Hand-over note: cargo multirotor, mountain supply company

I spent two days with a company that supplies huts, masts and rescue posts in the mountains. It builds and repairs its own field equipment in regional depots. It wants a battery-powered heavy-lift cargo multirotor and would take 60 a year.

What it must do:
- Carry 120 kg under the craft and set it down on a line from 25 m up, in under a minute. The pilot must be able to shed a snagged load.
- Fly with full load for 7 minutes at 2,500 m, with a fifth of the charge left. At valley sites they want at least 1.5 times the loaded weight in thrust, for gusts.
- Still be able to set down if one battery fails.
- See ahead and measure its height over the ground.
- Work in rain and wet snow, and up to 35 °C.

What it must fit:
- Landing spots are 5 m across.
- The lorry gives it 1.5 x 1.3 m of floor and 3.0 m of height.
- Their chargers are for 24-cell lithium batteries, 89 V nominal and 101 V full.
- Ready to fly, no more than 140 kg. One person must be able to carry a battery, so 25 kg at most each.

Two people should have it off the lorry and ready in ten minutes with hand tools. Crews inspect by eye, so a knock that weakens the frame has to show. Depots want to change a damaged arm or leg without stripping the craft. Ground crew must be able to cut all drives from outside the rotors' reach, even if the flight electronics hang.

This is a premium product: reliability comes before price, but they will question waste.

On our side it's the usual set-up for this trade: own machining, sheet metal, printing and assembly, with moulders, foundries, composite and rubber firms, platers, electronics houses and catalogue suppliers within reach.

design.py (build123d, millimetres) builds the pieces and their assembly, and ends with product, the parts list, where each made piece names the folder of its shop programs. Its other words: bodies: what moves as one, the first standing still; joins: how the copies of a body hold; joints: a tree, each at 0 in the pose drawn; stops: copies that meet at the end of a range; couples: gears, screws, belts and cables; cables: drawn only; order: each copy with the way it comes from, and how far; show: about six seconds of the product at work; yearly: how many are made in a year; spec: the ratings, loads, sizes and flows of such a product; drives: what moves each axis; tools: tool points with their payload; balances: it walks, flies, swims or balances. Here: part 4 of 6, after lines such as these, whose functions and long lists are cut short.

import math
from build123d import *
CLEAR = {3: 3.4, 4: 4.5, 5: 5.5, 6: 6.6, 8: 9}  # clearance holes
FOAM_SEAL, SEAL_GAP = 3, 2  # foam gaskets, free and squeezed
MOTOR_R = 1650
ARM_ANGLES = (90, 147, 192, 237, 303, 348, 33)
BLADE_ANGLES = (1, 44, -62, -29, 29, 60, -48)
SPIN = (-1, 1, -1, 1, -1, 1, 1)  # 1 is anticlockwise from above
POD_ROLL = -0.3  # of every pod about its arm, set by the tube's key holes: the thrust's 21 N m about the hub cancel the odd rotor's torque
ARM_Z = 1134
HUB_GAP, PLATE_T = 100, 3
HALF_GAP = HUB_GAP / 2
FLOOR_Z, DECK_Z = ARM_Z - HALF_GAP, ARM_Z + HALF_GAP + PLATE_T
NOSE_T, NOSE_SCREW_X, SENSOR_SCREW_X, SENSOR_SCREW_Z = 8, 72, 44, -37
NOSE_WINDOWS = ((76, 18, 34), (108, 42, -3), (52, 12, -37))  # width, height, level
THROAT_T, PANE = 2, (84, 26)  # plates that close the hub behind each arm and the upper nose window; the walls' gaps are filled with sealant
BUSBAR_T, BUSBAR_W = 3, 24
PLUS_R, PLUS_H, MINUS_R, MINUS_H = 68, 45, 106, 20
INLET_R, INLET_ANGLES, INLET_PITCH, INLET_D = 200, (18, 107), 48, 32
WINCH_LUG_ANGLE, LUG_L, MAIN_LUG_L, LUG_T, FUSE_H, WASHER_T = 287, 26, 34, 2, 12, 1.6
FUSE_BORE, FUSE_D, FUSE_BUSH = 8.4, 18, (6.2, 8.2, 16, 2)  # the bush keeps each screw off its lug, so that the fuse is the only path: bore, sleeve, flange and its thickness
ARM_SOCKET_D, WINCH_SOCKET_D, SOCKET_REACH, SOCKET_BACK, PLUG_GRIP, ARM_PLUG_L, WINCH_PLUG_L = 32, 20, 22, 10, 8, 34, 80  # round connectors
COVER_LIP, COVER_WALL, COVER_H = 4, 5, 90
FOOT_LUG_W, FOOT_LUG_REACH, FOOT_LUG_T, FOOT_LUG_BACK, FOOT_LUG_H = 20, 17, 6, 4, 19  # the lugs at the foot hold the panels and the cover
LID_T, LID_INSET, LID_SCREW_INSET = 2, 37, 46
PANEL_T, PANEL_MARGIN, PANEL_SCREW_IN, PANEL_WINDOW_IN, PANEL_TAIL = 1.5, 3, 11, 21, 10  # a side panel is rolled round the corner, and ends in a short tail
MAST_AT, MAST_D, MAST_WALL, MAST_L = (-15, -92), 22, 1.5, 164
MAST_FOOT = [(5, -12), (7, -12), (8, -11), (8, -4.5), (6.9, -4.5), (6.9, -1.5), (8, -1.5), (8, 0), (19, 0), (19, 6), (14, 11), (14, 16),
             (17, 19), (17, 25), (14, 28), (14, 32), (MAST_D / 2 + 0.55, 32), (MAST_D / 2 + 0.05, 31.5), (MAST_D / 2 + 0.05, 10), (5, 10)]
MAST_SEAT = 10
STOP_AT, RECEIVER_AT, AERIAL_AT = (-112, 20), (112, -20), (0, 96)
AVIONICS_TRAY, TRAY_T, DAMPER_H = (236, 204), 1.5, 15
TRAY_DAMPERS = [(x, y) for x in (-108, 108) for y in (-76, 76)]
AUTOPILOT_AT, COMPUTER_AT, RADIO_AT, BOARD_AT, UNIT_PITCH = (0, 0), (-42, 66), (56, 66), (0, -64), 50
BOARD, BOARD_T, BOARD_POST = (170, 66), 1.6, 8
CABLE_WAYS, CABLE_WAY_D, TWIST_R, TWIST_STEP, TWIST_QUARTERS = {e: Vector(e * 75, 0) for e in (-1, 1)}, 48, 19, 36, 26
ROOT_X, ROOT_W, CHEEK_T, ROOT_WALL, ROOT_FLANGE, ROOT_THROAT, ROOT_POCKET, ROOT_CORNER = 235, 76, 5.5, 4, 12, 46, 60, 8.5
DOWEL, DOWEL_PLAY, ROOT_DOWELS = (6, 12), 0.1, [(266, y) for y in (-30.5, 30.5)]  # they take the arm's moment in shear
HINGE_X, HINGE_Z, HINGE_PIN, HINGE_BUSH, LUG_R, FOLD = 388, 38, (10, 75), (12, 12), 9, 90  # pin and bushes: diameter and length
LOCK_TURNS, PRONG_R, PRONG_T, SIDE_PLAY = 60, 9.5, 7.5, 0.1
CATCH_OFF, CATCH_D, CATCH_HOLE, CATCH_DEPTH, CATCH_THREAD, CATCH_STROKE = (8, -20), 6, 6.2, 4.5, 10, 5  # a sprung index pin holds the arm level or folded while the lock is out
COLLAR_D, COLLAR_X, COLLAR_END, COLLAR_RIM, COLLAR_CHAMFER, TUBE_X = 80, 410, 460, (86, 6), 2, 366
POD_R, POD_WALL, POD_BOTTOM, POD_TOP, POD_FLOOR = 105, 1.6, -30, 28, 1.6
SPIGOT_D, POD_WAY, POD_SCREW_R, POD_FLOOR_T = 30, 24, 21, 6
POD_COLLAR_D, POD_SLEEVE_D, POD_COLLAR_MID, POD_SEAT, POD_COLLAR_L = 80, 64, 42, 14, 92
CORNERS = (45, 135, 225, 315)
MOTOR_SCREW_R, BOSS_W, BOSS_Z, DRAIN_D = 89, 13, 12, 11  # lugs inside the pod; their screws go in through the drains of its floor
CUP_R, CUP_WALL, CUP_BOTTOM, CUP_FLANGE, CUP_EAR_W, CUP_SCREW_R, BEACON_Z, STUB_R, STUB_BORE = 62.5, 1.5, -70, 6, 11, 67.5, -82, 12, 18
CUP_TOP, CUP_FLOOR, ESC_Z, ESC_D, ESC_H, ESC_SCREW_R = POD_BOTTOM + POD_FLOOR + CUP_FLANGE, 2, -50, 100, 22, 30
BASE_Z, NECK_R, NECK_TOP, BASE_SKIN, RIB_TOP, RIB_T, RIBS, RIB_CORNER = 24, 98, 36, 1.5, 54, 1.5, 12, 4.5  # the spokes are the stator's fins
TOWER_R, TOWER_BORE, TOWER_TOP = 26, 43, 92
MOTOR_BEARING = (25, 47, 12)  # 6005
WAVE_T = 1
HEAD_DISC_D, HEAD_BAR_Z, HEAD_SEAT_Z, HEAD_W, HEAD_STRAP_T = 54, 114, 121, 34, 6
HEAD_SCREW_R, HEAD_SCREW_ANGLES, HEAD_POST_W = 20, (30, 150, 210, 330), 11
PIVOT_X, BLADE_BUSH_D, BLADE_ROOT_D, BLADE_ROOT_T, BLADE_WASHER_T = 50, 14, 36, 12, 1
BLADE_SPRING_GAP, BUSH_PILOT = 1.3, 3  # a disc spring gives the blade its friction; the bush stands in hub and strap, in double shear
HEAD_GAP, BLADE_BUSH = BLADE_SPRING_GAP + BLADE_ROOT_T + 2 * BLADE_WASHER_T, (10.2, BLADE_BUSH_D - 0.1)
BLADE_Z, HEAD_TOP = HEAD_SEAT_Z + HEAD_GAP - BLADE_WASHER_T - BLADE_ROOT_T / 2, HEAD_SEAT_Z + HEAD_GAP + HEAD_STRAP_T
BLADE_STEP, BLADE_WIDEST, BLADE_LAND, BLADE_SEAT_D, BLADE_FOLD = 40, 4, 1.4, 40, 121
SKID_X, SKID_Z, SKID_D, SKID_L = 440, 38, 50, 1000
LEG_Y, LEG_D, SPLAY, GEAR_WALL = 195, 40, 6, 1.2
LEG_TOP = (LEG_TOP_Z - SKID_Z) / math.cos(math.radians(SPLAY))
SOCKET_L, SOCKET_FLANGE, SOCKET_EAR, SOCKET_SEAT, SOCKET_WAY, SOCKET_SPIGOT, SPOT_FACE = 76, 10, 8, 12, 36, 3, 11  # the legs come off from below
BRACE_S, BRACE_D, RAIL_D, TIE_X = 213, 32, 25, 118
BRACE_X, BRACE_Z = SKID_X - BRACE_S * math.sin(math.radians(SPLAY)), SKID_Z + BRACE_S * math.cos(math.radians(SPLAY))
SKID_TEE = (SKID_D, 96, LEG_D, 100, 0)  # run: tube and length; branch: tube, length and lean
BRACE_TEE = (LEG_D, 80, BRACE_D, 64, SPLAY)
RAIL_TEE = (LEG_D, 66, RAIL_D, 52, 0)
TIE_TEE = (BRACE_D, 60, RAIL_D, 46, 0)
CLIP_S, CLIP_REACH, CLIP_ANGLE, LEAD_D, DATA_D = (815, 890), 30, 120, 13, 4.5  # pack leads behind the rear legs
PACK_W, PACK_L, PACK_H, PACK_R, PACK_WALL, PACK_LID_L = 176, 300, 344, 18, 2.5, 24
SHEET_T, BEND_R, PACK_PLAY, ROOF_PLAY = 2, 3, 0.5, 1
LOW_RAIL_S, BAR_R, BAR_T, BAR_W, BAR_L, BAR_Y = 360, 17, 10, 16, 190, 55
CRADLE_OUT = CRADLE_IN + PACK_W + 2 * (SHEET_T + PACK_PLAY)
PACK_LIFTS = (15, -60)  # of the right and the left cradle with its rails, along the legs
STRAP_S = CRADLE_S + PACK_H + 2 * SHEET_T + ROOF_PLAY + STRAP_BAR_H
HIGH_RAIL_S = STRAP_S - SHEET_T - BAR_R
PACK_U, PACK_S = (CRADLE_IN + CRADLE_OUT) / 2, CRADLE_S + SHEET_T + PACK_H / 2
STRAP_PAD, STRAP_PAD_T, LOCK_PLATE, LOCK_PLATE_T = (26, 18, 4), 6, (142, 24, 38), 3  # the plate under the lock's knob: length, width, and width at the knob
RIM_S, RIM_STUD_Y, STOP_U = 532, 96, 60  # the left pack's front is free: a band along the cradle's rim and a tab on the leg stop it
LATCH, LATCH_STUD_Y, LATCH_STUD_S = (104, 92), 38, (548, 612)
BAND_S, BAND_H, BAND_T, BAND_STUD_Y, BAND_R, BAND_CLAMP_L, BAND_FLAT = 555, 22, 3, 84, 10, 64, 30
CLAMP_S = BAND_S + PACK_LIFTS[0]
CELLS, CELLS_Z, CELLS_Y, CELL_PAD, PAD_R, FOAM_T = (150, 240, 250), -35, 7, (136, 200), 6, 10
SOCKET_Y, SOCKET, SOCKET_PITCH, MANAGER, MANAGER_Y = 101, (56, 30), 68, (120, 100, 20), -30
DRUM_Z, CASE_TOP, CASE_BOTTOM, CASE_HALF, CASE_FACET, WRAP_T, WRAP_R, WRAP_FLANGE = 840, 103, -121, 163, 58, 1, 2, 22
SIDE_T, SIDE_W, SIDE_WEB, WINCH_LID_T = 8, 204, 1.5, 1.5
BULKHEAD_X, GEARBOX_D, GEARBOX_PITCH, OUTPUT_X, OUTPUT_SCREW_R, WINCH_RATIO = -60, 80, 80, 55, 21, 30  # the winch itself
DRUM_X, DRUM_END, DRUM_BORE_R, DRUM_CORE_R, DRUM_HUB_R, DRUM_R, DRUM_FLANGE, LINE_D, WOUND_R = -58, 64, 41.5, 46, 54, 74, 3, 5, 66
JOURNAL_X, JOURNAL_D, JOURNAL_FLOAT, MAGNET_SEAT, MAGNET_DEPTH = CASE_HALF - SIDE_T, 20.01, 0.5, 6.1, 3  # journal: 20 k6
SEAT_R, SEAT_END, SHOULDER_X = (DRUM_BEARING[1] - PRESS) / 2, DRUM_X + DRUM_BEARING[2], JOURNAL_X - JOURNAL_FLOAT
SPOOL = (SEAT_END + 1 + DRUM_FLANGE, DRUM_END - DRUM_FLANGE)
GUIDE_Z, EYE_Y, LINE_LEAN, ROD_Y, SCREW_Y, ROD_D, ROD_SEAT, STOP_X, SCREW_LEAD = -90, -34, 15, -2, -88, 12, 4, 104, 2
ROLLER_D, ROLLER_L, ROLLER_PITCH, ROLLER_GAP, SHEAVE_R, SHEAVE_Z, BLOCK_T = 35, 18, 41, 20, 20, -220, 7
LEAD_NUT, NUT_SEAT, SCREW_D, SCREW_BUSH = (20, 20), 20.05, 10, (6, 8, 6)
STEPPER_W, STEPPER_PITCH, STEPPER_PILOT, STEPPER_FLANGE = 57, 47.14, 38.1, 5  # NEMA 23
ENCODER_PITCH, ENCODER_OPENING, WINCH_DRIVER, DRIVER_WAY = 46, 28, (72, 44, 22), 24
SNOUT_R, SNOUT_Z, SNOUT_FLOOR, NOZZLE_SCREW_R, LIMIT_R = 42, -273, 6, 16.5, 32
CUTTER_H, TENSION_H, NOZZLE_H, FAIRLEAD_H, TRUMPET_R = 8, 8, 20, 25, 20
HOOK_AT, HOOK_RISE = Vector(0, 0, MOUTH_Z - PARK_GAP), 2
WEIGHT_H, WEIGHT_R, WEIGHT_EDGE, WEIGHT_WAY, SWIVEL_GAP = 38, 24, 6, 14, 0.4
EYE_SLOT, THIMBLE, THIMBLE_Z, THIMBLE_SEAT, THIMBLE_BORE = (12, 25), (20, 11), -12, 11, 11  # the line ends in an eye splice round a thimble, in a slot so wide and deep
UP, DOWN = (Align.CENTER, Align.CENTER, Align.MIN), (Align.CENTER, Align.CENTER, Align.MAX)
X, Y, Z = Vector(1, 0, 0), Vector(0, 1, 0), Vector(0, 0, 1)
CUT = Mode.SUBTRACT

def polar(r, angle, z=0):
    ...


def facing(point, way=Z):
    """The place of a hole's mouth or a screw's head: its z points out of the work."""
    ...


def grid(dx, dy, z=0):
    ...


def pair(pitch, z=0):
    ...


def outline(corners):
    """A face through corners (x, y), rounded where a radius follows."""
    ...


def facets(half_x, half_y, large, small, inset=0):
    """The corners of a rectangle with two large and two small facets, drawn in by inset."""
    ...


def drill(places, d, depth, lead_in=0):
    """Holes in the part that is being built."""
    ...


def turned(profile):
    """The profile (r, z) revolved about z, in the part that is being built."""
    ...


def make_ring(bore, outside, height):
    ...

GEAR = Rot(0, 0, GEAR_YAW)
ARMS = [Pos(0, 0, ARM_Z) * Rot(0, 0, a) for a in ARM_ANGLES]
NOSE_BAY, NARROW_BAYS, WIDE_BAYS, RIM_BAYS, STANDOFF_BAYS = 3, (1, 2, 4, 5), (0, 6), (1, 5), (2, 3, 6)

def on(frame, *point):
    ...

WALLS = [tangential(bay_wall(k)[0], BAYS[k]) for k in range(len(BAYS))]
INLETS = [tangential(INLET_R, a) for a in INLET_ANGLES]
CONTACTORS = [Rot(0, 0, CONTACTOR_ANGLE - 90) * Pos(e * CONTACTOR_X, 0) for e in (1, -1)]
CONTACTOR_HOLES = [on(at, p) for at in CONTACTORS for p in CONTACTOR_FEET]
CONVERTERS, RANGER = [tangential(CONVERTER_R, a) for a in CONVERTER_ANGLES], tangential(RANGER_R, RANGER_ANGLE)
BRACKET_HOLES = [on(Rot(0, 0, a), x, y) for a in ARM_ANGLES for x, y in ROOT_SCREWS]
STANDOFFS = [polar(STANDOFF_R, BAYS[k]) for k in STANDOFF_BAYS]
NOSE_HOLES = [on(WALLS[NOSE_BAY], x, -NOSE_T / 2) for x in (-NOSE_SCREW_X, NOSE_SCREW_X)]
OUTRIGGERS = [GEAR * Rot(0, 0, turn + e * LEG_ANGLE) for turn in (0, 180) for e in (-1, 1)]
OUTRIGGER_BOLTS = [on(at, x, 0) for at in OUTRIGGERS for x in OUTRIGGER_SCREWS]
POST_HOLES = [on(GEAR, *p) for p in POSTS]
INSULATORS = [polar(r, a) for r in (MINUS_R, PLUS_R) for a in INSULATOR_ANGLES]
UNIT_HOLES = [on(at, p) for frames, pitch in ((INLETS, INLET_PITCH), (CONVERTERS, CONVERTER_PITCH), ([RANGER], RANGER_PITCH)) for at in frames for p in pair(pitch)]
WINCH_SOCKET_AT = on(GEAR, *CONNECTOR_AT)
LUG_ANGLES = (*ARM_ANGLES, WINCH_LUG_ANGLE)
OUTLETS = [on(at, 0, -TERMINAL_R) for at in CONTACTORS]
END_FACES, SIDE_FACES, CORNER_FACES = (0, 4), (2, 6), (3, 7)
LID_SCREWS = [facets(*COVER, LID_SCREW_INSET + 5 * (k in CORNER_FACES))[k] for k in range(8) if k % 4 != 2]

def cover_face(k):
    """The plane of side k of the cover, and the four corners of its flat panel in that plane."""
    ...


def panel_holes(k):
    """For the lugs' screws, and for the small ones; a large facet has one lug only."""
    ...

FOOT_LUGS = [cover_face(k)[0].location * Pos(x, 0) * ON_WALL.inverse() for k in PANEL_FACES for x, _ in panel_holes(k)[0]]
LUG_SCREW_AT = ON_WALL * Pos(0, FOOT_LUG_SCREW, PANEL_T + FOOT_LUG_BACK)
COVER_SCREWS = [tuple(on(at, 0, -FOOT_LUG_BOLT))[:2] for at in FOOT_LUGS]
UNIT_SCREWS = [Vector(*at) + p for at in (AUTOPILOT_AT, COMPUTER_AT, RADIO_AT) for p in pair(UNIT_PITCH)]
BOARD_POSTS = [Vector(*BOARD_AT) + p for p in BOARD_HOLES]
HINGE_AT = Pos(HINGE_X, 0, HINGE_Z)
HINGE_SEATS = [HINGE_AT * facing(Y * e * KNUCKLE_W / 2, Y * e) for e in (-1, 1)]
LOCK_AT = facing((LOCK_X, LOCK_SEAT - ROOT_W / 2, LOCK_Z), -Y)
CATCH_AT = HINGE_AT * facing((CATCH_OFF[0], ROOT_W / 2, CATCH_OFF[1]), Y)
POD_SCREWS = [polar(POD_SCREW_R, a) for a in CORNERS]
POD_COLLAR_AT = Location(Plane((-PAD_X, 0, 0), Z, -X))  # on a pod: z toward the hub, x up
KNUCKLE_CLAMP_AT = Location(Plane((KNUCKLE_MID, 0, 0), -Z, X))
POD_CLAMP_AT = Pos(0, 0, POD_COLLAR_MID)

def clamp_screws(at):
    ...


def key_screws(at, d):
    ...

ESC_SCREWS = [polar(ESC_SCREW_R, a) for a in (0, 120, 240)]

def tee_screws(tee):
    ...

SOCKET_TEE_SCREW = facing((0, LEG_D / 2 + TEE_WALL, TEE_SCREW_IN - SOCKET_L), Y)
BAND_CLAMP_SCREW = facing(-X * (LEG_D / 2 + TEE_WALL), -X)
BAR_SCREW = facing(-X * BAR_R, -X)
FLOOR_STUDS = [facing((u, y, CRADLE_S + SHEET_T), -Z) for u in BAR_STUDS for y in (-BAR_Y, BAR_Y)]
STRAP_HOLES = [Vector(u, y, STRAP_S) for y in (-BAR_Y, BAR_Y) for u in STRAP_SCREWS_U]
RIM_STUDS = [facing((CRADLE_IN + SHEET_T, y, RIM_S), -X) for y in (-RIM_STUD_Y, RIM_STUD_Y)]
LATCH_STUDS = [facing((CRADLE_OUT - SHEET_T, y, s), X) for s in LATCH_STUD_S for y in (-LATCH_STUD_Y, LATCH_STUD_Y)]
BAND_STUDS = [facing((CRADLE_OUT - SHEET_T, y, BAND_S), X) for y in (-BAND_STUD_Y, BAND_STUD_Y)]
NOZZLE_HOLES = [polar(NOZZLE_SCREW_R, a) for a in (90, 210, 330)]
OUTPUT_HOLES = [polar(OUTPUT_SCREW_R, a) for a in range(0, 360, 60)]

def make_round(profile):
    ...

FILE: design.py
def make_stop_receiver():
    """Its aerial is in the cap."""
    return make_round([(0, -26), (6.5, -26), (6.5, -12), (8, -12), (8, 0), (20, 0), (20, 18, 4), (0, 18)])


def make_aerial():
    return make_round([(0, -13), (4, -13), (4, 0), (6.5, 0), (6.5, 8), (5, 10), (4, 30, 3), (0, 30)])


def make_cable_bush(hole, length):
    """A rubber sleeve, 2 per cent over its hole, with a flange on z = 0."""
    r = 0.51 * hole
    return make_round([(r - 2.5, 2), (r + 1.5, 2), (r + 1.5, 0), (r, 0), (r, -length), (r - 2.5, -length)])


def make_cable_boot(hole, d, height):
    """A bush with a tall collar, for a lead that moves."""
    r = 0.51 * hole
    return make_round([(r - 4, height), (d / 2, height, 1.5), (d / 2, 0), (r, 0), (r, -4), (r - 4, -4)])


def make_socket(d):
    """A round bulkhead socket: its flange lies on z = 0, and the nut and the plug's ring go on its barrel."""
    r, face = d / 2, -SOCKET_REACH
    return make_round([(0, face + PLUG_GRIP), (r - 4, face + PLUG_GRIP), (r - 4, face), (r, face), (r, 0), (r + 4, 0), (r + 4, 3), (r - 2, 3), (r - 2, SOCKET_BACK), (0, SOCKET_BACK)])


def make_plug(d, boot):
    """Mated: the socket's face is z = 0."""
    r = d / 2
    return make_round([(0, PLUG_GRIP), (r - 4.1, PLUG_GRIP), (r - 4.1, 0), (r, 0), (r, PLUG_GRIP), (r + 3, PLUG_GRIP), (r + 3, -10), *boot, (0, boot[-1][1])])


def make_arm_plug():
    return make_plug(ARM_SOCKET_D, [(15, -12), (13, -ARM_PLUG_L)])


def make_winch_plug():
    ribs = [corner for k in range(4) for corner in ((12.5, -39 - 10 * k), (16, -42 - 10 * k), (16, -46 - 10 * k))]
    return make_plug(WINCH_SOCKET_D, [(20, -10), (20, -28), *ribs, (12.5, -WINCH_PLUG_L)])


def make_cells():
    with BuildPart() as cells:
        Box(*CELLS)
        with Locations((0, 0, CELLS[2] / 2)):
            with GridLocations(1, CELLS[1] / 12, 1, 11):
                Box(CELLS[0], 1, 2, align=DOWN, mode=CUT)
    return cells.part


PLUG_PINS, PLUG_H = pair(24), 24


def make_pack_socket():
    """Its top is z = 0; the flange bears on the wall from inside."""
    with BuildPart() as socket:
        with BuildSketch(Plane.XY.offset(-PACK_WALL)):
            RectangleRounded(SOCKET_PITCH + 12, SOCKET[1] + 6, 3)
        extrude(amount=-6)
        with BuildSketch():
            RectangleRounded(*SOCKET, 3)
        extrude(amount=-30)
        drill(PLUG_PINS, 16, 20, 1)
        with Locations(*[p - Z * 20 for p in PLUG_PINS]):  # pins with insulated tips
            Cylinder(4, 17, align=UP)
        drill([(0, 9, 0)], 5, 10)  # key
        drill(pair(SOCKET_PITCH, -PACK_WALL), 3, 6)
    return socket.part


def make_pack_plug():
    with BuildPart() as plug:
        with BuildSketch():
            RectangleRounded(SOCKET[0] + 6, SOCKET[1] + 12, 6)
        extrude(amount=PLUG_H)
        with Locations(*PLUG_PINS):
            Cylinder(7.9, 18, align=DOWN)  # insulating sleeves, with the contacts deep inside
        drill([facing(p - Z * 18, -Z) for p in PLUG_PINS], 8, 18)
        with Locations((0, 9, 0)):
            Cylinder(2.3, 8, align=DOWN)
    return plug.part


GEARBOX_X = BULKHEAD_X - SIDE_T  # flange face; the winch's units are drawn about z
MOTOR_X, BRAKE_X, BRAKE_END = GEARBOX_X - 10, GEARBOX_X - 56, GEARBOX_X - 82


def make_gearbox_case():
    with BuildPart() as case:
        with BuildSketch(Plane.XY.offset(MOTOR_X)):
            RectangleRounded(GEARBOX_PITCH + 18, GEARBOX_PITCH + 18, 8)
            with Locations(*grid(GEARBOX_PITCH, GEARBOX_PITCH)):
                Circle(CLEAR[6] / 2, mode=CUT)
        extrude(amount=GEARBOX_X - MOTOR_X)
        with Locations((0, 0, GEARBOX_X)):
            Cylinder(GEARBOX_D / 2 - 0.01, SEAT_END - GEARBOX_X, align=UP)
            Cylinder(GEARBOX_D / 2 - 1, OUTPUT_X - 12 - GEARBOX_X, align=UP)
        drill([(0, 0, OUTPUT_X - 12)], 46, 80)
        drill([(0, 0, 0)], 12.1, -MOTOR_X)
    return case.part


def make_gearbox_output():
    with BuildPart() as output:
        turned([(0, -20), (22.95, -20), (22.95, OUTPUT_X - 11.9), (28, OUTPUT_X - 11.9), (28, OUTPUT_X), (0, OUTPUT_X)])
        drill([p + Z * OUTPUT_X for p in OUTPUT_HOLES], 5, 11)
    return output.part


def make_winch_stator():
    return make_round([(27, MOTOR_X), (45, MOTOR_X), (45, BRAKE_X), (27, BRAKE_X)])


def make_winch_rotor():
    return make_round([(0, -21), (6, -21), (6, MOTOR_X - 0.1), (26.3, MOTOR_X - 0.1), (26.3, BRAKE_X + 0.1), (6, BRAKE_X + 0.1), (6, BRAKE_END + 4), (0, BRAKE_END + 4)])


def make_winch_brake():
    return make_round([(6.05, BRAKE_X), (44, BRAKE_X), (44, BRAKE_END), (6.05, BRAKE_END)])


WOUND = [(DRUM_CORE_R, SPOOL[0]), (WOUND_R, SPOOL[0]), (WOUND_R, SPOOL[1]), (DRUM_CORE_R, SPOOL[1])]


def make_stepper():
    """Its face is z = 0."""
    half = STEPPER_W / 2
    with BuildPart() as stepper:
        with BuildSketch():
            RectangleRounded(STEPPER_W, STEPPER_W, 4)
        extrude(amount=-STEPPER_FLANGE)
        extrude(outline(facets(half, half, 17, 17)), -62)
        Cylinder(STEPPER_PILOT / 2, 1.6, align=UP)
        drill([(0, 0, 1.6)], SCREW_D + 0.1, 46)
        drill(grid(STEPPER_PITCH, STEPPER_PITCH), 5.2, STEPPER_FLANGE)
    return stepper.part


def make_lead_screw():
    shoulder, (journal, _, length) = JOURNAL_X - GEARBOX_X - 1, SCREW_BUSH
    return make_round([(0, -44.3), (SCREW_D / 2, -44.3), (SCREW_D / 2, shoulder), (journal / 2, shoulder), (journal / 2, shoulder + length + 0.5), (0, shoulder + length + 0.5)])


ROD_L = JOURNAL_X - BULKHEAD_X + 2 * ROD_SEAT


def make_stop_collar():
    """DIN 705."""
    with BuildPart() as collar:
        add(make_ring(ROD_D + 0.02, 22, 12))
        drill([facing((0, 11, 6), Y)], 6, 6)
    return collar.part


def make_encoder():
    with BuildPart() as encoder:
        Cylinder(19, 12, align=UP)
        with BuildSketch():
            SlotCenterToCenter(ENCODER_PITCH, 9)
            with Locations(*pair(ENCODER_PITCH)):
                Circle(CLEAR[3] / 2, mode=CUT)
        extrude(amount=3)
        drill([(0, 0, 12)], 20, 2)
    return encoder.part


def make_line_unit(height):
    """A ring that the line runs through."""
    with BuildPart() as unit:
        add(make_ring(12, 50, height))
        drill([p + Z * height for p in NOZZLE_HOLES], CLEAR[4], height)
    return unit.part


BLOCK_Z = SNOUT_Z + SNOUT_FLOOR + CUTTER_H + TENSION_H
SHEAVE_AT = facing((0, -SHEAVE_R, SHEAVE_Z - BLOCK_Z), X)


def make_block_base():
    with BuildPart() as base:
        add(make_ring(16, 50, BLOCK_T))
        drill([p + Z * BLOCK_T for p in NOZZLE_HOLES], 8, 4)
        drill([p + Z * BLOCK_T for p in NOZZLE_HOLES], CLEAR[4], BLOCK_T)
    return base.part


def make_block_cheeks():
    """They swivel about the line that leaves the sheave, on a hollow spigot."""
    _, y, z = SHEAVE_AT.position
    with BuildPart() as cheeks:
        extrude(Plane.YZ * outline([(-8, BLOCK_T + 0.2), (8, BLOCK_T + 0.2), (6, z + 8, 6), (y - 8, z + 8, 7), (y - 8, z - 6, 6)]), 8, both=True)
        with Locations((0, 0, BLOCK_T + 3)):
            Box(10.4, HUB_GAP, HUB_GAP, align=UP, mode=CUT)
        with Locations(SHEAVE_AT):
            Cylinder(SHEAVE_R + 2.5, 10.4, mode=CUT)
            Cylinder(4, 16)
        Cylinder(7.95, BLOCK_T + 0.2, align=UP)
        drill([(0, 0, BLOCK_T + 3)], 9, BLOCK_T + 3)
    return cheeks.part


def make_sheave():
    r = SHEAVE_R
    return make_round([(4.03, -5), (r + 1.5, -5), (r + 1.5, -4), (r - 4.5, 0, 2.7), (r + 1.5, 4), (r + 1.5, 5), (4.03, 5)])


def make_thimble():
    r, half = THIMBLE[0] / 2, THIMBLE[1] / 2
    return make_round([(3.1, -half), (r, -half), (r, -3.5), (r - 4, 0, 2.7), (r, 3.5), (r, half), (3.1, half)])


def make_limit_switch():
    return make_round([(0, -10), (4, -10), (4, 0), (6, 0), (6, 4), (4, 4), (4, 22), (0, 22)])


# ======== Where each copy stands, what it moves with, and the order in which it is fitted

PLACES, BODIES, GROUPS = {}, {"frame": []}, []
JOINS, JOINTS, STOPS, COUPLES, DRIVES = [], [], [], [], []


def place(piece, at, body="frame"):
    PLACES.setdefault(piece, []).append(at)
    BODIES.setdefault(body, []).append(f"{piece}-{len(PLACES[piece])}")
    return BODIES[body][-1]


def way(frame, direction):
    return Vector([round(v, 6) for v in on(frame, direction) - frame.position])


class Bench:
    """The steps of one group, or of the whole craft."""

    def __init__(self, body="frame"):
        self.body, self.steps = body, []

    def take(self, copies, side=None, travel=0, **words):
        self.steps.append({"put": copies, **({"from": side, "travel": travel} if side is not None else {}), **words})

    def fit(self, piece, at, side=None, travel=0, join=None, body=None, **words):
        """side: where it comes from, in the piece's own frame. join: (copy, kind)."""
        copy = place(piece, at, body or self.body)
        self.take([copy], side if side is None else way(at, side), travel, **words)
        if join:
            JOINS.append([copy, *join])
        return copy

    def fasten(self, piece, places, travel=20, side=Z, join=None, body=None):
        """Screws, nuts and the like: one step for all that come from one side."""
        copies, sides = [place(piece, at, body or self.body) for at in places], {}
        for copy, at in zip(copies, places):
            sides.setdefault(tuple(round(v, 4) + 0 for v in way(at, side)), []).append(copy)
        for direction, some in sides.items():
            self.take(some, direction, travel)
        if join:
            JOINS.extend([copy, *join] for copy in copies)
        return copies

    def bearing(self, name, at, side, travel, outer, inner):
        """outer, inner: the body of each ring, the copy that it is seated in or on, and the join if it isn't pressed."""
        rings = [place(f"{name} {ring} ring", at, seat[0]) for ring, seat in (("outer", outer), ("inner", inner))]
        self.take(rings, way(at, side), travel)
        JOINS.extend([ring, seat, *(join or ["press"])] for ring, (_, seat, *join) in zip(rings, (outer, inner)))
        return rings

    def done(self, name):
        GROUPS.append({"group": name, "steps": self.steps})
        return ["@" + name]


FLIP = Rot(180, 0, 0)
ALONG_X, ALONG_Y = Location(Plane((0, 0, 0), Y, X)), Location(Plane((0, 0, 0), X, Y))  # turn a piece's z into x or y
SIDES = [GEAR * Rot(0, 0, turn) * Pos(SKID_X, 0, SKID_Z) * Rot(0, -SPLAY, 0) for turn in (0, 180)]  # right, left
REAR = (1, -1)  # the sign of y, in each side's frame, that points aft
CRADLES = [side * Pos(0, 0, lift) for side, lift in zip(SIDES, PACK_LIFTS)]
PACKS = [at * Pos(PACK_U, 0, PACK_S) * Rot(0, 0, 90 - 90 * rear) for at, rear in zip(CRADLES, REAR)]
CLIPS = [[side * Pos(0, rear * LEG_Y, s) * Rot(0, 0, rear * CLIP_ANGLE) for s in CLIP_S] for side, rear in zip(SIDES, REAR)]
PODS = [arm * Rot(POD_ROLL, 0, 0) * Pos(MOTOR_R, 0, 0) for arm in ARMS]
WINCH = GEAR * Pos(0, 0, DRUM_Z)
WINCH_TOP = WINCH * Pos(0, 0, CASE_TOP + WINCH_LID_T)
SNOUT = WINCH * Pos(0, 0, SNOUT_Z + SNOUT_FLOOR)
LINE_END = GEAR * Pos(HOOK_AT)
HOOK = Pos(on(LINE_END, 0, 0, -WEIGHT_H - SWIVEL_GAP))
HUB_FLOOR, DECK = Pos(0, 0, FLOOR_Z), GEAR * Pos(0, 0, DECK_Z)

LID = DECK * Pos(0, 0, SEAL_GAP + COVER_H + LID_T)
SHELF = DECK * Pos(0, 0, DAMPER_H + TRAY_T)
NOSE = Pos(0, 0, ARM_Z) * WALLS[NOSE_BAY] * Rot(90, 0, 0)


def tee_at(frame, point, run, branch):
    return frame * Location(Plane(point, run, branch))


def fit_leg(k, end):
    """A leg with everything that is bonded on it; gives the group and the tees' copies, each with the place of its screw for the other tube."""
    bench, foot = Bench(), SIDES[k] * Pos(0, end * LEG_Y, 0)
    leg, tees = bench.fit(("Leg", "Left leg")[k], foot), {}
    high, low = (tee_at(foot, Z * (s + PACK_LIFTS[k]), Z, -Y * end) for s in (HIGH_RAIL_S, LOW_RAIL_S))
    for name, piece, tee, at in (("high rail", "Rail tee", RAIL_TEE, high), ("band", "Band clamp", None, foot * Pos(0, 0, CLAMP_S)),
                                 ("low rail", "Rail tee", RAIL_TEE, low), ("brace", "Brace tee", BRACE_TEE, tee_at(foot, Z * BRACE_S, Z, -X))):
        if tee:
            tees[name] = bench.fit(piece, at, -X, (at.position - foot.position).length + 40, (leg, "glue")), at * tee_screws(tee)[1]
            bench.fasten("Tee screw", [at * tee_screws(tee)[0]])
        elif end != REAR[k]:
            bench.fit(piece, at, -Z, CLAMP_S + 40, (leg, "glue"))
            bench.fasten("Tee screw", [at * BAND_CLAMP_SCREW])
    if end == REAR[k]:
        for at in CLIPS[k]:
            bench.fit("Lead clip", at, Z, LEG_TOP - CLIP_S[0], (leg, "glue"))
    skid_at, top = tee_at(foot, (0, 0, 0), -Y, Z), foot * Pos(0, 0, LEG_TOP)
    tees["skid"] = bench.fit("Skid tee", skid_at, -Z, SKID_TEE[3], (leg, "glue")), skid_at * tee_screws(SKID_TEE)[0]
    bench.fit("Leg socket", top, Z, SOCKET_L, (leg, "glue"))
    bench.fasten("Tee screw", [skid_at * tee_screws(SKID_TEE)[1], top * SOCKET_TEE_SCREW])
    return bench.done(f"leg {k + 1}{'ab'[end > 0]}"), tees


def socket_tube(bench, tube, sockets):
    """Bonds and screws a tube in tees that are already in place."""
    JOINS.extend([tube, tee, "glue"] for tee, _ in sockets)
    bench.fasten("Tee screw", [at for _, at in sockets])


def fit_cradle(bench, k):
    """Strap, cradle and latch plate on the bars; gives the band that stops the pack."""
    at, rear, strap, cradle = CRADLES[k], REAR[k], Bench(), Bench()
    left, front = rear < 0, Rot(90 - 90 * rear, 0, 0)
    sheet = strap.fit("Strap", at)
    strap.fasten("Short stud", [at * s for s in LATCH_STUDS[2:]], 15, -Z, (sheet, "press"))
    bench.take(strap.done(f"strap {k + 1}"), path=[way(at, Z) * 19, way(at, X) * 250])
    bench.fit("Lock plate", at * Pos(0, rear * BAR_Y, STRAP_S), Z, 20)
    pads = [at * Pos(p + Z * LOCK_PLATE_T * (p.Y * rear > 0)) for p in STRAP_HOLES]
    bench.fasten("Strap pad", pads)
    bench.fasten("Strap screw", [pad * Pos(0, 0, STRAP_PAD_T) for pad in pads], 25)
    sheet, band_studs = cradle.fit("Cradle", at), RIM_STUDS if left else BAND_STUDS[:1]
    cradle.fasten("Long stud", [at * s for s in FLOOR_STUDS], 25, -Z, (sheet, "press"))
    cradle.fasten("Short stud", [at * s for s in LATCH_STUDS[:2] + band_studs], 15, -Z, (sheet, "press"))
    bench.take(cradle.done(f"cradle {k + 1}"), path=[way(at, Z) * 19, way(at, X) * 220])
    bench.fasten("Cradle nut", [at * s * Pos(0, 0, SHEET_T + BAR_T) for s in FLOOR_STUDS])
    bench.fit("Latch plate", at * Pos(CRADLE_OUT, 0, sum(LATCH_STUD_S) / 2) * ALONG_X, Z, 20)
    band = bench.fit("Pack stop" if left else "Band", SIDES[k] * Pos(0, 0, CLAMP_S) * front, X, 200)
    if left:
        band = bench.fit("Rim band", at * Pos(0, 0, RIM_S) * front, -X, 90)
    bench.fasten("Cradle nut", [at * s * Pos(0, 0, 2 * SHEET_T) for s in LATCH_STUDS] + [at * s * Pos(0, 0, SHEET_T + BAND_T) for s in band_studs])
    bench.fasten("Band screw", [SIDES[k] * facing((BAND_FLAT + BAND_T, -rear * LEG_Y, CLAMP_S), X)])
    return band


def fit_side(k):
    """Two legs, rails, skid and the pack's cradle."""
    side, rear, bench, rails = SIDES[k], REAR[k], Bench(), {}
    (first, first_tees), (second, second_tees) = fit_leg(k, -1), fit_leg(k, 1)
    bench.take(first)
    for name, piece, s in (("low rail", "Cradle bar", LOW_RAIL_S), ("high rail", "Strap bar", HIGH_RAIL_S)):
        aside, at = Bench(), CRADLES[k] * Pos(0, 0, s)
        rails[name] = aside.fit("Rail", at * ALONG_Y)
        for end in (-1, 1):
            bar = at * Pos(0, end * BAR_Y, 0)
            aside.fit(piece, bar, Y * end, LEG_Y - BAR_Y, (rails[name], "glue"))
            aside.fasten("Tee screw", [bar * BAR_SCREW])
        bench.take(aside.done(f"{name} {k + 1}"), way(side, Y), 60)
    bench.take(second, way(side, Y), 60)
    for name, rail in rails.items():
        socket_tube(bench, rail, [first_tees[name], second_tees[name]])
    skid = bench.fit("Skid", side * ALONG_Y, Z, SKID_L)
    socket_tube(bench, skid, [first_tees["skid"], second_tees["skid"]])
    for end in (-1, 1):
        bench.fit("Skid cap", side * facing(Y * end * SKID_L / 2, Y * end), Z, 70, (skid, "press"))
    band = fit_cradle(bench, k)
    return bench.done(f"side {k + 1}"), {-rear: first_tees, rear: second_tees}, band


def fit_gear(craft):
    sides = [fit_side(k) for k in range(2)]
    braces, tie_tees, halves = {}, {}, {}
    for end in (-1, 1):
        aside, middle = Bench(), GEAR * Pos(0, end * LEG_Y, BRACE_Z)
        braces[end] = aside.fit("Brace", middle * Location(Plane((0, 0, 0), Z, X)))
        for e in (-1, 1):
            at = tee_at(middle, X * e * TIE_X, X * e, -Y * end)
            tie_tees[e, end] = aside.fit("Tie tee", at, X, BRACE_X, (braces[end], "glue")), at * tee_screws(TIE_TEE)[1]
            aside.fasten("Tee screw", [at * tee_screws(TIE_TEE)[0]])
        halves[end] = aside.done(f"brace {'ab'[end > 0]}")
    ladder = Bench()
    ladder.take(halves[-1])
    ties = {e: ladder.fit("Tie", GEAR * Pos(e * TIE_X, 0, BRACE_Z) * Location(Plane((0, 0, 0), Z, Y)), Z, 50) for e in (-1, 1)}
    ladder.take(halves[1], way(GEAR, Y), 50)
    for e, tie in ties.items():
        socket_tube(ladder, tie, [tie_tees[e, -1], tie_tees[e, 1]])
    craft.take(sides[1][0])
    craft.take(ladder.done("braces"), way(GEAR, X), 60)
    craft.take(sides[0][0], way(GEAR, X), 80)
    for end in (-1, 1):
        socket_tube(craft, braces[end], [tees[end]["brace"] for _, tees, _ in sides])
    return [stop for _, _, stop in sides]


def under(points, z=FLOOR_Z - PLATE_T):
    return [facing((p.X, p.Y, z), -Z) for p in points]


def over(points, z):
    return [Pos(p.X, p.Y, z) for p in points]


def lug_at(r, height, angle):
    return Rot(0, 0, angle) * Pos(r, 0, FLOOR_Z + height + BUSBAR_T)


THROAT = facing((ROOT_X - THROAT_T, 0, 0), -X)  # on an arm: the socket's flange
WINCH_SOCKET = Pos(WINCH_SOCKET_AT + Z * FLOOR_Z)
MATED = Pos(0, 0, -SOCKET_REACH)


def fit_dowels(bench, e):
    """Through the upper or the lower plate, while the brackets' screws are still loose."""
    for k, arm in enumerate(ARMS):
        bench.fasten("Dowel", [arm * facing((x, y, e * (HALF_GAP + PLATE_T - DOWEL[1])), Z * e) for x, y in ROOT_DOWELS], join=(f"Root bracket-{k + 1}", "press"))


def fit_lower_hub():
    """The lower plate with brackets, standoffs and the power circuit."""
    bench = Bench()
    bench.fit("Lower plate", Pos(0, 0, FLOOR_Z - PLATE_T))
    for k, arm in enumerate(ARMS):
        root = Bench()
        plate = root.fit("Throat plate", arm * Location(Plane((ROOT_X - THROAT_T, 0, 0), Y, X)))
        root.fit("Arm socket", arm * THROAT, Z, 30)
        root.fasten("Arm socket nut", [arm * facing((ROOT_X, 0, 0), X)], 25)
        root.fit("Root bracket", arm, X, 30, (plate, "glue"))  # bedded in sealant
        bench.take(root.done(f"root {k + 1}"), Z, 30)
    bench.fasten("Standoff", over(STANDOFFS, FLOOR_Z))
    bench.fasten("Column", over(POST_HOLES, FLOOR_Z))
    bench.fasten("Plate screw", under(BRACKET_HOLES + STANDOFFS))
    fit_dowels(bench, -1)
    bench.fasten("Leg bracket", [Pos(0, 0, FLOOR_Z - PLATE_T) * at for at in OUTRIGGERS], 20, -Z)
    bench.fasten("Leg bracket screw", over(OUTRIGGER_BOLTS, FLOOR_Z), 110)
    bench.fasten("Power inlet", [HUB_FLOOR * at for at in INLETS], 30)
    bench.fasten("Converter", [HUB_FLOOR * at for at in CONVERTERS], 110)
    bench.fit("Rangefinder", HUB_FLOOR * RANGER, Z, 110)
    bench.fasten("Unit screw", under(UNIT_HOLES))
    bench.fasten("Contactor", [HUB_FLOOR * at for at in CONTACTORS], 110)
    bench.fasten("Short insulator", over(INSULATORS[:3], FLOOR_Z), 110)
    bench.fasten("Long insulator", over(INSULATORS[3:], FLOOR_Z), 110)
    bench.fasten("Busbar screw", under(INSULATORS + CONTACTOR_HOLES))
    for piece, r, height, posts, mains in (("Minus busbar", MINUS_R, MINUS_H, INSULATORS[:3], INLET_ANGLES), ("Plus busbar", PLUS_R, PLUS_H, INSULATORS[3:], ())):
        aside = Bench()
        bar = aside.fit(piece, Pos(0, 0, FLOOR_Z + height))
        aside.fasten("Busbar nut", under([polar(r, a) for a in LUG_ANGLES], FLOOR_Z + height), 10, join=(bar, "press"))
        aside.fasten("Main nut", under([polar(r, a) for a in mains], FLOOR_Z + height), 10, join=(bar, "press"))
        bench.take(aside.done(piece.lower()), Z, 110)
        bench.fasten("Busbar screw", over(posts, FLOOR_Z + height + BUSBAR_T))
    fuses = [lug_at(PLUS_R, PLUS_H, a) for a in LUG_ANGLES]
    bench.fasten("Arm fuse", fuses[:-1])
    bench.fasten("Winch fuse", fuses[-1:])
    bench.fasten("Fuse lug", [at * Pos(0, 0, FUSE_H) for at in fuses])
    for piece, height in (("Fuse bush", 0), ("Fuse washer", FUSE_BUSH[3]), ("Fuse screw", FUSE_BUSH[3] + WASHER_T)):
        bench.fasten(piece, [at * Pos(0, 0, FUSE_H + LUG_T + height) for at in fuses], 30)
    lugs = [lug_at(MINUS_R, MINUS_H, a) for a in LUG_ANGLES]
    bench.fasten("Lug", lugs)
    bench.fasten("Lug screw", [at * Pos(0, 0, LUG_T) for at in lugs], 30)
    lugs = [lug_at(MINUS_R, MINUS_H, a) for a in INLET_ANGLES]
    bench.fasten("Main lug", lugs)
    terminals = [at * Pos(0, 0, LUG_T) for at in lugs] + over(OUTLETS, FLOOR_Z + PLUS_H + BUSBAR_T)
    bench.fasten("Terminal washer", terminals)
    bench.fasten("Terminal screw", [at * Pos(0, 0, WASHER_T) for at in terminals])
    bench.fit("Winch socket", WINCH_SOCKET, Z, 110)
    bench.fasten("Socket nut", under([WINCH_SOCKET_AT]), 25)
    return bench.done("lower hub")


def close_hub(craft):
    for piece, bays in (("Narrow wall", NARROW_BAYS), ("Wide wall", WIDE_BAYS)):
        craft.fasten(piece, [Pos(0, 0, ARM_Z) * WALLS[k] * Rot(90, 0, 0) for k in bays], 110, Y)
    nose = Bench()
    bracket = nose.fit("Nose bracket", NOSE)
    nose.fit("Nose pane", NOSE * Pos(0, NOSE_WINDOWS[0][2], -THROAT_T), -Z, 20, (bracket, "glue"))
    nose.fit("Nose sensor", NOSE, -Z, 20)
    nose.fasten("Sensor screw", [NOSE * Pos(x, SENSOR_SCREW_Z, NOSE_T) for x in (-SENSOR_SCREW_X, SENSOR_SCREW_X)])
    craft.take(nose.done("nose"), Z, 110)
    deck = Bench()
    plate = deck.fit("Upper plate", Pos(0, 0, DECK_Z - PLATE_T))
    deck.fasten("Clinch nut", [DECK * facing((*p, -PLATE_T), -Z) for p in (*COVER_SCREWS, *TRAY_DAMPERS)], 10, join=(plate, "press"))
    craft.take(deck.done("deck"), Z, 30)
    craft.fasten("Plate screw", over(BRACKET_HOLES + STANDOFFS, DECK_Z))
    fit_dowels(craft, 1)
    craft.fasten("Nose screw", over(NOSE_HOLES, DECK_Z) + under(NOSE_HOLES), 13)


def fit_cover(craft):
    shelf = Bench()
    tray = shelf.fit("Avionics tray", SHELF * Pos(0, 0, -TRAY_T))
    shelf.fasten("Board post", [SHELF * Pos(p - Z * TRAY_T) for p in BOARD_POSTS], 12, -Z, (tray, "press"))
    shelf.fasten("Tray bush", [SHELF * Pos(p) for p in CABLE_WAYS.values()], join=(tray, "press"))
    for piece, at in (("Flight controller", AUTOPILOT_AT), ("Mission computer", COMPUTER_AT), ("Radio", RADIO_AT)):
        shelf.fit(piece, SHELF * Pos(*at), Z, 40)
    shelf.fasten("Avionics screw", [SHELF * facing(p - Z * TRAY_T, -Z) for p in UNIT_SCREWS])
    shelf.fit("Signal board", SHELF * Pos(*BOARD_AT, BOARD_POST - TRAY_T), Z, 40)
    shelf.fasten("Avionics screw", [SHELF * Pos(p + Z * (BOARD_POST - TRAY_T + BOARD_T)) for p in BOARD_POSTS])
    craft.fasten("Tray damper", [DECK * Pos(*p) for p in TRAY_DAMPERS])
    craft.take(shelf.done("avionics"), Z, 30)
    craft.fasten("Unit screw", [SHELF * Pos(*p) for p in TRAY_DAMPERS])
    cover, foot = Bench(), DECK * Pos(0, 0, SEAL_GAP)
    frame = cover.fit("Cover frame", foot)
    cover.fasten("Cover insert", [foot * Pos(*p, COVER_H) for p in LID_SCREWS], join=(frame, "press"))
    for piece, faces in (("End panel", END_FACES), ("Side panel", SIDE_FACES), ("Corner panel", CORNER_FACES)):
        for k in faces:
            at = foot * cover_face(k)[0].location
            cover.fit(piece, at, Z, 20, (frame, "glue"))  # bedded in sealant
            cover.fasten("Panel screw", [at * Pos(*p, PANEL_T) for p in panel_holes(k)[1]])
    cover.fasten("Cover lug", [foot * at for at in FOOT_LUGS], 25, -Y)
    cover.fasten("Cover lug screw", [foot * at * LUG_SCREW_AT for at in FOOT_LUGS])
    craft.fit("Cover gasket", DECK, Z, 80)
    craft.take(cover.done("cover"), Z, 80)
    craft.fasten("Cover screw", [foot * Pos(*p, COVER_LIP + FOOT_LUG_T) for p in COVER_SCREWS], 25)
    top, mast_at = Bench(), LID * Pos(*MAST_AT)
    lid = top.fit("Cover lid", LID * Pos(0, 0, -LID_T))
    socket = top.fit("Mast foot", mast_at, Z, 20, (lid, "glue"))  # bedded in sealant
    top.fit("Stop button", LID * Pos(*STOP_AT), Z, 30)
    top.fit("Stop receiver", LID * Pos(*RECEIVER_AT), Z, 30)
    top.fasten("Lid nut", [LID * facing((*at, -LID_T), -Z) for at in (MAST_AT, STOP_AT, RECEIVER_AT)], 30)
    top.fit("Mast bush", mast_at * facing(Z * MAST_FOOT[0][1], -Z), Z, 30, (socket, "press"))
    top.fit("Aerial", LID * Pos(*AERIAL_AT), Z, 20)
    top.fasten("Aerial nut", [LID * facing((*AERIAL_AT, -LID_T), -Z)])
    mast = top.fit("Mast", mast_at * Pos(0, 0, MAST_SEAT), Z, 30, (socket, "glue"))
    top.fit("Antenna", mast_at * Pos(0, 0, MAST_SEAT + MAST_L), Z, 20, (mast, "glue"))
    craft.fit("Lid gasket", foot * Pos(0, 0, COVER_H - SEAL_GAP), Z, 20)
    craft.take(top.done("lid"), Z, 40)
    craft.fasten("Unit screw", [LID * Pos(*p) for p in LID_SCREWS])


def fit_motor(k):
    """Motor and rotor of arm k."""
    arm, rotor, pod = f"arm {k + 1}", f"rotor {k + 1}", PODS[k]
    up, hand = way(pod, Z), "Left" if SPIN[k] > 0 else "Right"
    spun, bench, bell = pod * Rot(0, 0, BLADE_ANGLES[k] - ARM_ANGLES[k]), Bench(arm), Bench(rotor)
    base, shaft, width = bench.fit("Motor base", pod), place("Motor shaft", spun, rotor), MOTOR_BEARING[2]
    bench.fit("Wave washer", pod * Pos(0, 0, TOWER_TOP - width - WAVE_T), Z, 20)
    bench.bearing("Motor bearing", pod * Pos(0, 0, TOWER_TOP - width), Z, 20, (arm, base, "glue"), (rotor, shaft))
    stator = bench.fit("Stator", pod, Z, 60, (base, "glue"))
    bench.take([shaft], up, 90)
    bench.fit("Bearing spacer", pod * Pos(0, 0, BASE_Z + width), -Z, 70, body=rotor)
    bench.bearing("Motor bearing", pod * Pos(0, 0, BASE_Z), -Z, 30, (arm, base), (rotor, shaft))
    bench.fit("Shaft nut", pod * Pos(0, 0, BASE_Z) * FLIP, Z, 20, body=rotor)
    shell = bell.fit("Bell", spun)
    bell.fit("Fan", spun, -Z, 70, (shell, "glue"))
    magnets = bell.fit("Magnet ring", spun, -Z, 40, (shell, "glue"))
    bench.take(bell.done(f"bell {k + 1}"), up, 80)
    bench.fit("Rotor hub", spun, Z, 20, body=rotor)
    JOINTS.append({"name": rotor, "type": "hinge", "on": arm, "moves": rotor, "at": on(pod, 0, 0, BLADE_Z), "axis": up * SPIN[k]})
    DRIVES.append({"joint": rotor, "by": [stator, magnets], "rated": 24, "peak": 38, "speed": 18000})
    pivots = [spun * Rot(0, 0, turn) * Pos(PIVOT_X, 0, HEAD_SEAT_Z) for turn in (0, 180)]
    for letter, at in zip("ab", pivots):
        name = f"blade {k + 1}{letter}"
        bench.fit("Blade bush", at * Pos(0, 0, -BUSH_PILOT), Z, 20, body=rotor)
        bench.fit("Blade spring", at, Z, 25, body=rotor)
        washer = bench.fit("Blade washer", at * Pos(0, 0, BLADE_SPRING_GAP), Z, 25, body=rotor)
        blade = bench.fit(f"{hand} blade", at * Pos(0, 0, BLADE_Z - HEAD_SEAT_Z), Z, 40, body=name)
        bench.fit("Blade washer", at * Pos(0, 0, HEAD_GAP - BLADE_WASHER_T), Z, 20, body=rotor)
        JOINTS.append({"name": name, "type": "hinge", "on": rotor, "moves": name, "at": on(at, 0, 0, BLADE_Z - HEAD_SEAT_Z), "axis": up, "range": [-BLADE_FOLD, BLADE_FOLD], "holds_by": [washer, blade]})
    bench.fit("Rotor strap", spun * Pos(0, 0, HEAD_TOP - HEAD_STRAP_T), Z, 20, body=rotor)
    bench.fasten("Rotor screw", [spun * Pos(polar(HEAD_SCREW_R, a, HEAD_TOP)) for a in HEAD_SCREW_ANGLES], 50, body=rotor)
    bench.fasten("Blade bolt", [at * Pos(0, 0, HEAD_TOP - HEAD_SEAT_Z) for at in pivots], 40, body=rotor)
    return bench.done(f"motor {k + 1}")


def fit_arm(craft, k):
    arm, lock, catch, root, pod = f"arm {k + 1}", f"lock {k + 1}", f"catch {k + 1}", ARMS[k], PODS[k]
    cup, knuckle, bench = Bench(arm), Bench(arm), Bench(arm)
    cup.fit("Controller cup", pod)
    cup.fit("Motor controller", pod * Pos(0, 0, ESC_Z), Z, 60)  # on heat-conducting paste
    cup.fasten("Unit screw", [pod * facing(p + Z * (ESC_Z - CUP_FLOOR), -Z) for p in ESC_SCREWS], 40)
    cup.fit("Beacon", pod * Pos(0, 0, BEACON_Z), -Z, 20)
    bench.fit("Pod housing", pod)
    bench.take(cup.done(f"controller {k + 1}"), way(pod, Z), 120)
    bench.fasten("Cup screw", [pod * facing(polar(CUP_SCREW_R, a, POD_BOTTOM), -Z) for a in CORNERS])
    collar_at = pod * POD_COLLAR_AT
    collar = bench.fit("Pod collar", collar_at, Z, 20)
    bench.fasten("Collar screw", [collar_at * Pos(p + Z * POD_FLOOR_T) for p in POD_SCREWS], 120)
    bench.fit("Pod bush", collar_at * Pos(0, 0, POD_FLOOR_T), Z, 110, (collar, "press"))
    bench.take(fit_motor(k), way(pod, Z), 30)
    bench.fasten("Motor screw", [pod * facing(polar(MOTOR_SCREW_R, a, BOSS_Z), -Z) for a in CORNERS], 70)
    tube = bench.fit("Arm tube", root * Location(Plane((TUBE_X, 0, 0), Z, X)), -Z, 90, (collar, "clamp"))
    fitting = knuckle.fit("Knuckle", root)
    knuckle.fasten("Hinge bush", [root * at * FLIP for at in HINGE_SEATS], 20, -Z, (fitting, "press"))
    knuckle.fit("Knuckle bush", root * facing((TUBE_X, 0, 0), X), Z, 110, (fitting, "press"))
    bench.take(knuckle.done(f"knuckle {k + 1}"), way(root, -X), 110)
    JOINS.append([tube, fitting, "clamp"])
    for at, d in ((collar_at * POD_CLAMP_AT, POD_COLLAR_D), (root * KNUCKLE_CLAMP_AT, COLLAR_D)):
        bench.fasten("Key screw", [at * s for s in key_screws(Location(), d)])
        bench.fasten("Clamp screw", [at * s for s in clamp_screws(Location())], 45)
    craft.fit("Arm plug", root * THROAT * MATED, -Z, 200)  # on the slack of the arm's leads
    craft.take(bench.done(arm), way(root, X), 90)
    bracket, unlocked = f"Root bracket-{k + 1}", 360 * LOCK_TURNS
    craft.fit("Hinge pin", root * HINGE_AT * ALONG_Y * Pos(0, 0, -HINGE_PIN[1] / 2), Z, ROOT_W + 5, (bracket, "press"))
    bolt = craft.fit("Arm lock", root * LOCK_AT, Z, ROOT_W + 5, body=lock)
    plunger = [place("Catch body", root * CATCH_AT), place("Catch pin", root * CATCH_AT, catch)]
    craft.take(plunger, way(root, Y), 20)
    JOINTS.append({"name": lock, "type": "screw", "on": "frame", "moves": lock, "at": (root * LOCK_AT).position, "axis": way(root, -Y), "pitch": 1.25, "range": [0, unlocked], "comes_out": True})
    JOINTS.append({"name": catch, "type": "slide", "on": "frame", "moves": catch, "at": (root * CATCH_AT).position, "axis": way(root, Y), "range": [0, CATCH_STROKE], "holds_by": plunger})
    JOINTS.append({"name": f"fold {k + 1}", "type": "hinge", "on": "frame", "moves": arm, "at": (root * HINGE_AT).position, "axis": way(root, -Y), "range": [0, FOLD],
                   "after": {lock: unlocked, catch: CATCH_STROKE}, "holds_by": [bolt, fitting]})
    STOPS.extend({"joint": f"fold {k + 1}", "at": end, "between": [fitting, bracket]} for end in (0, FOLD))
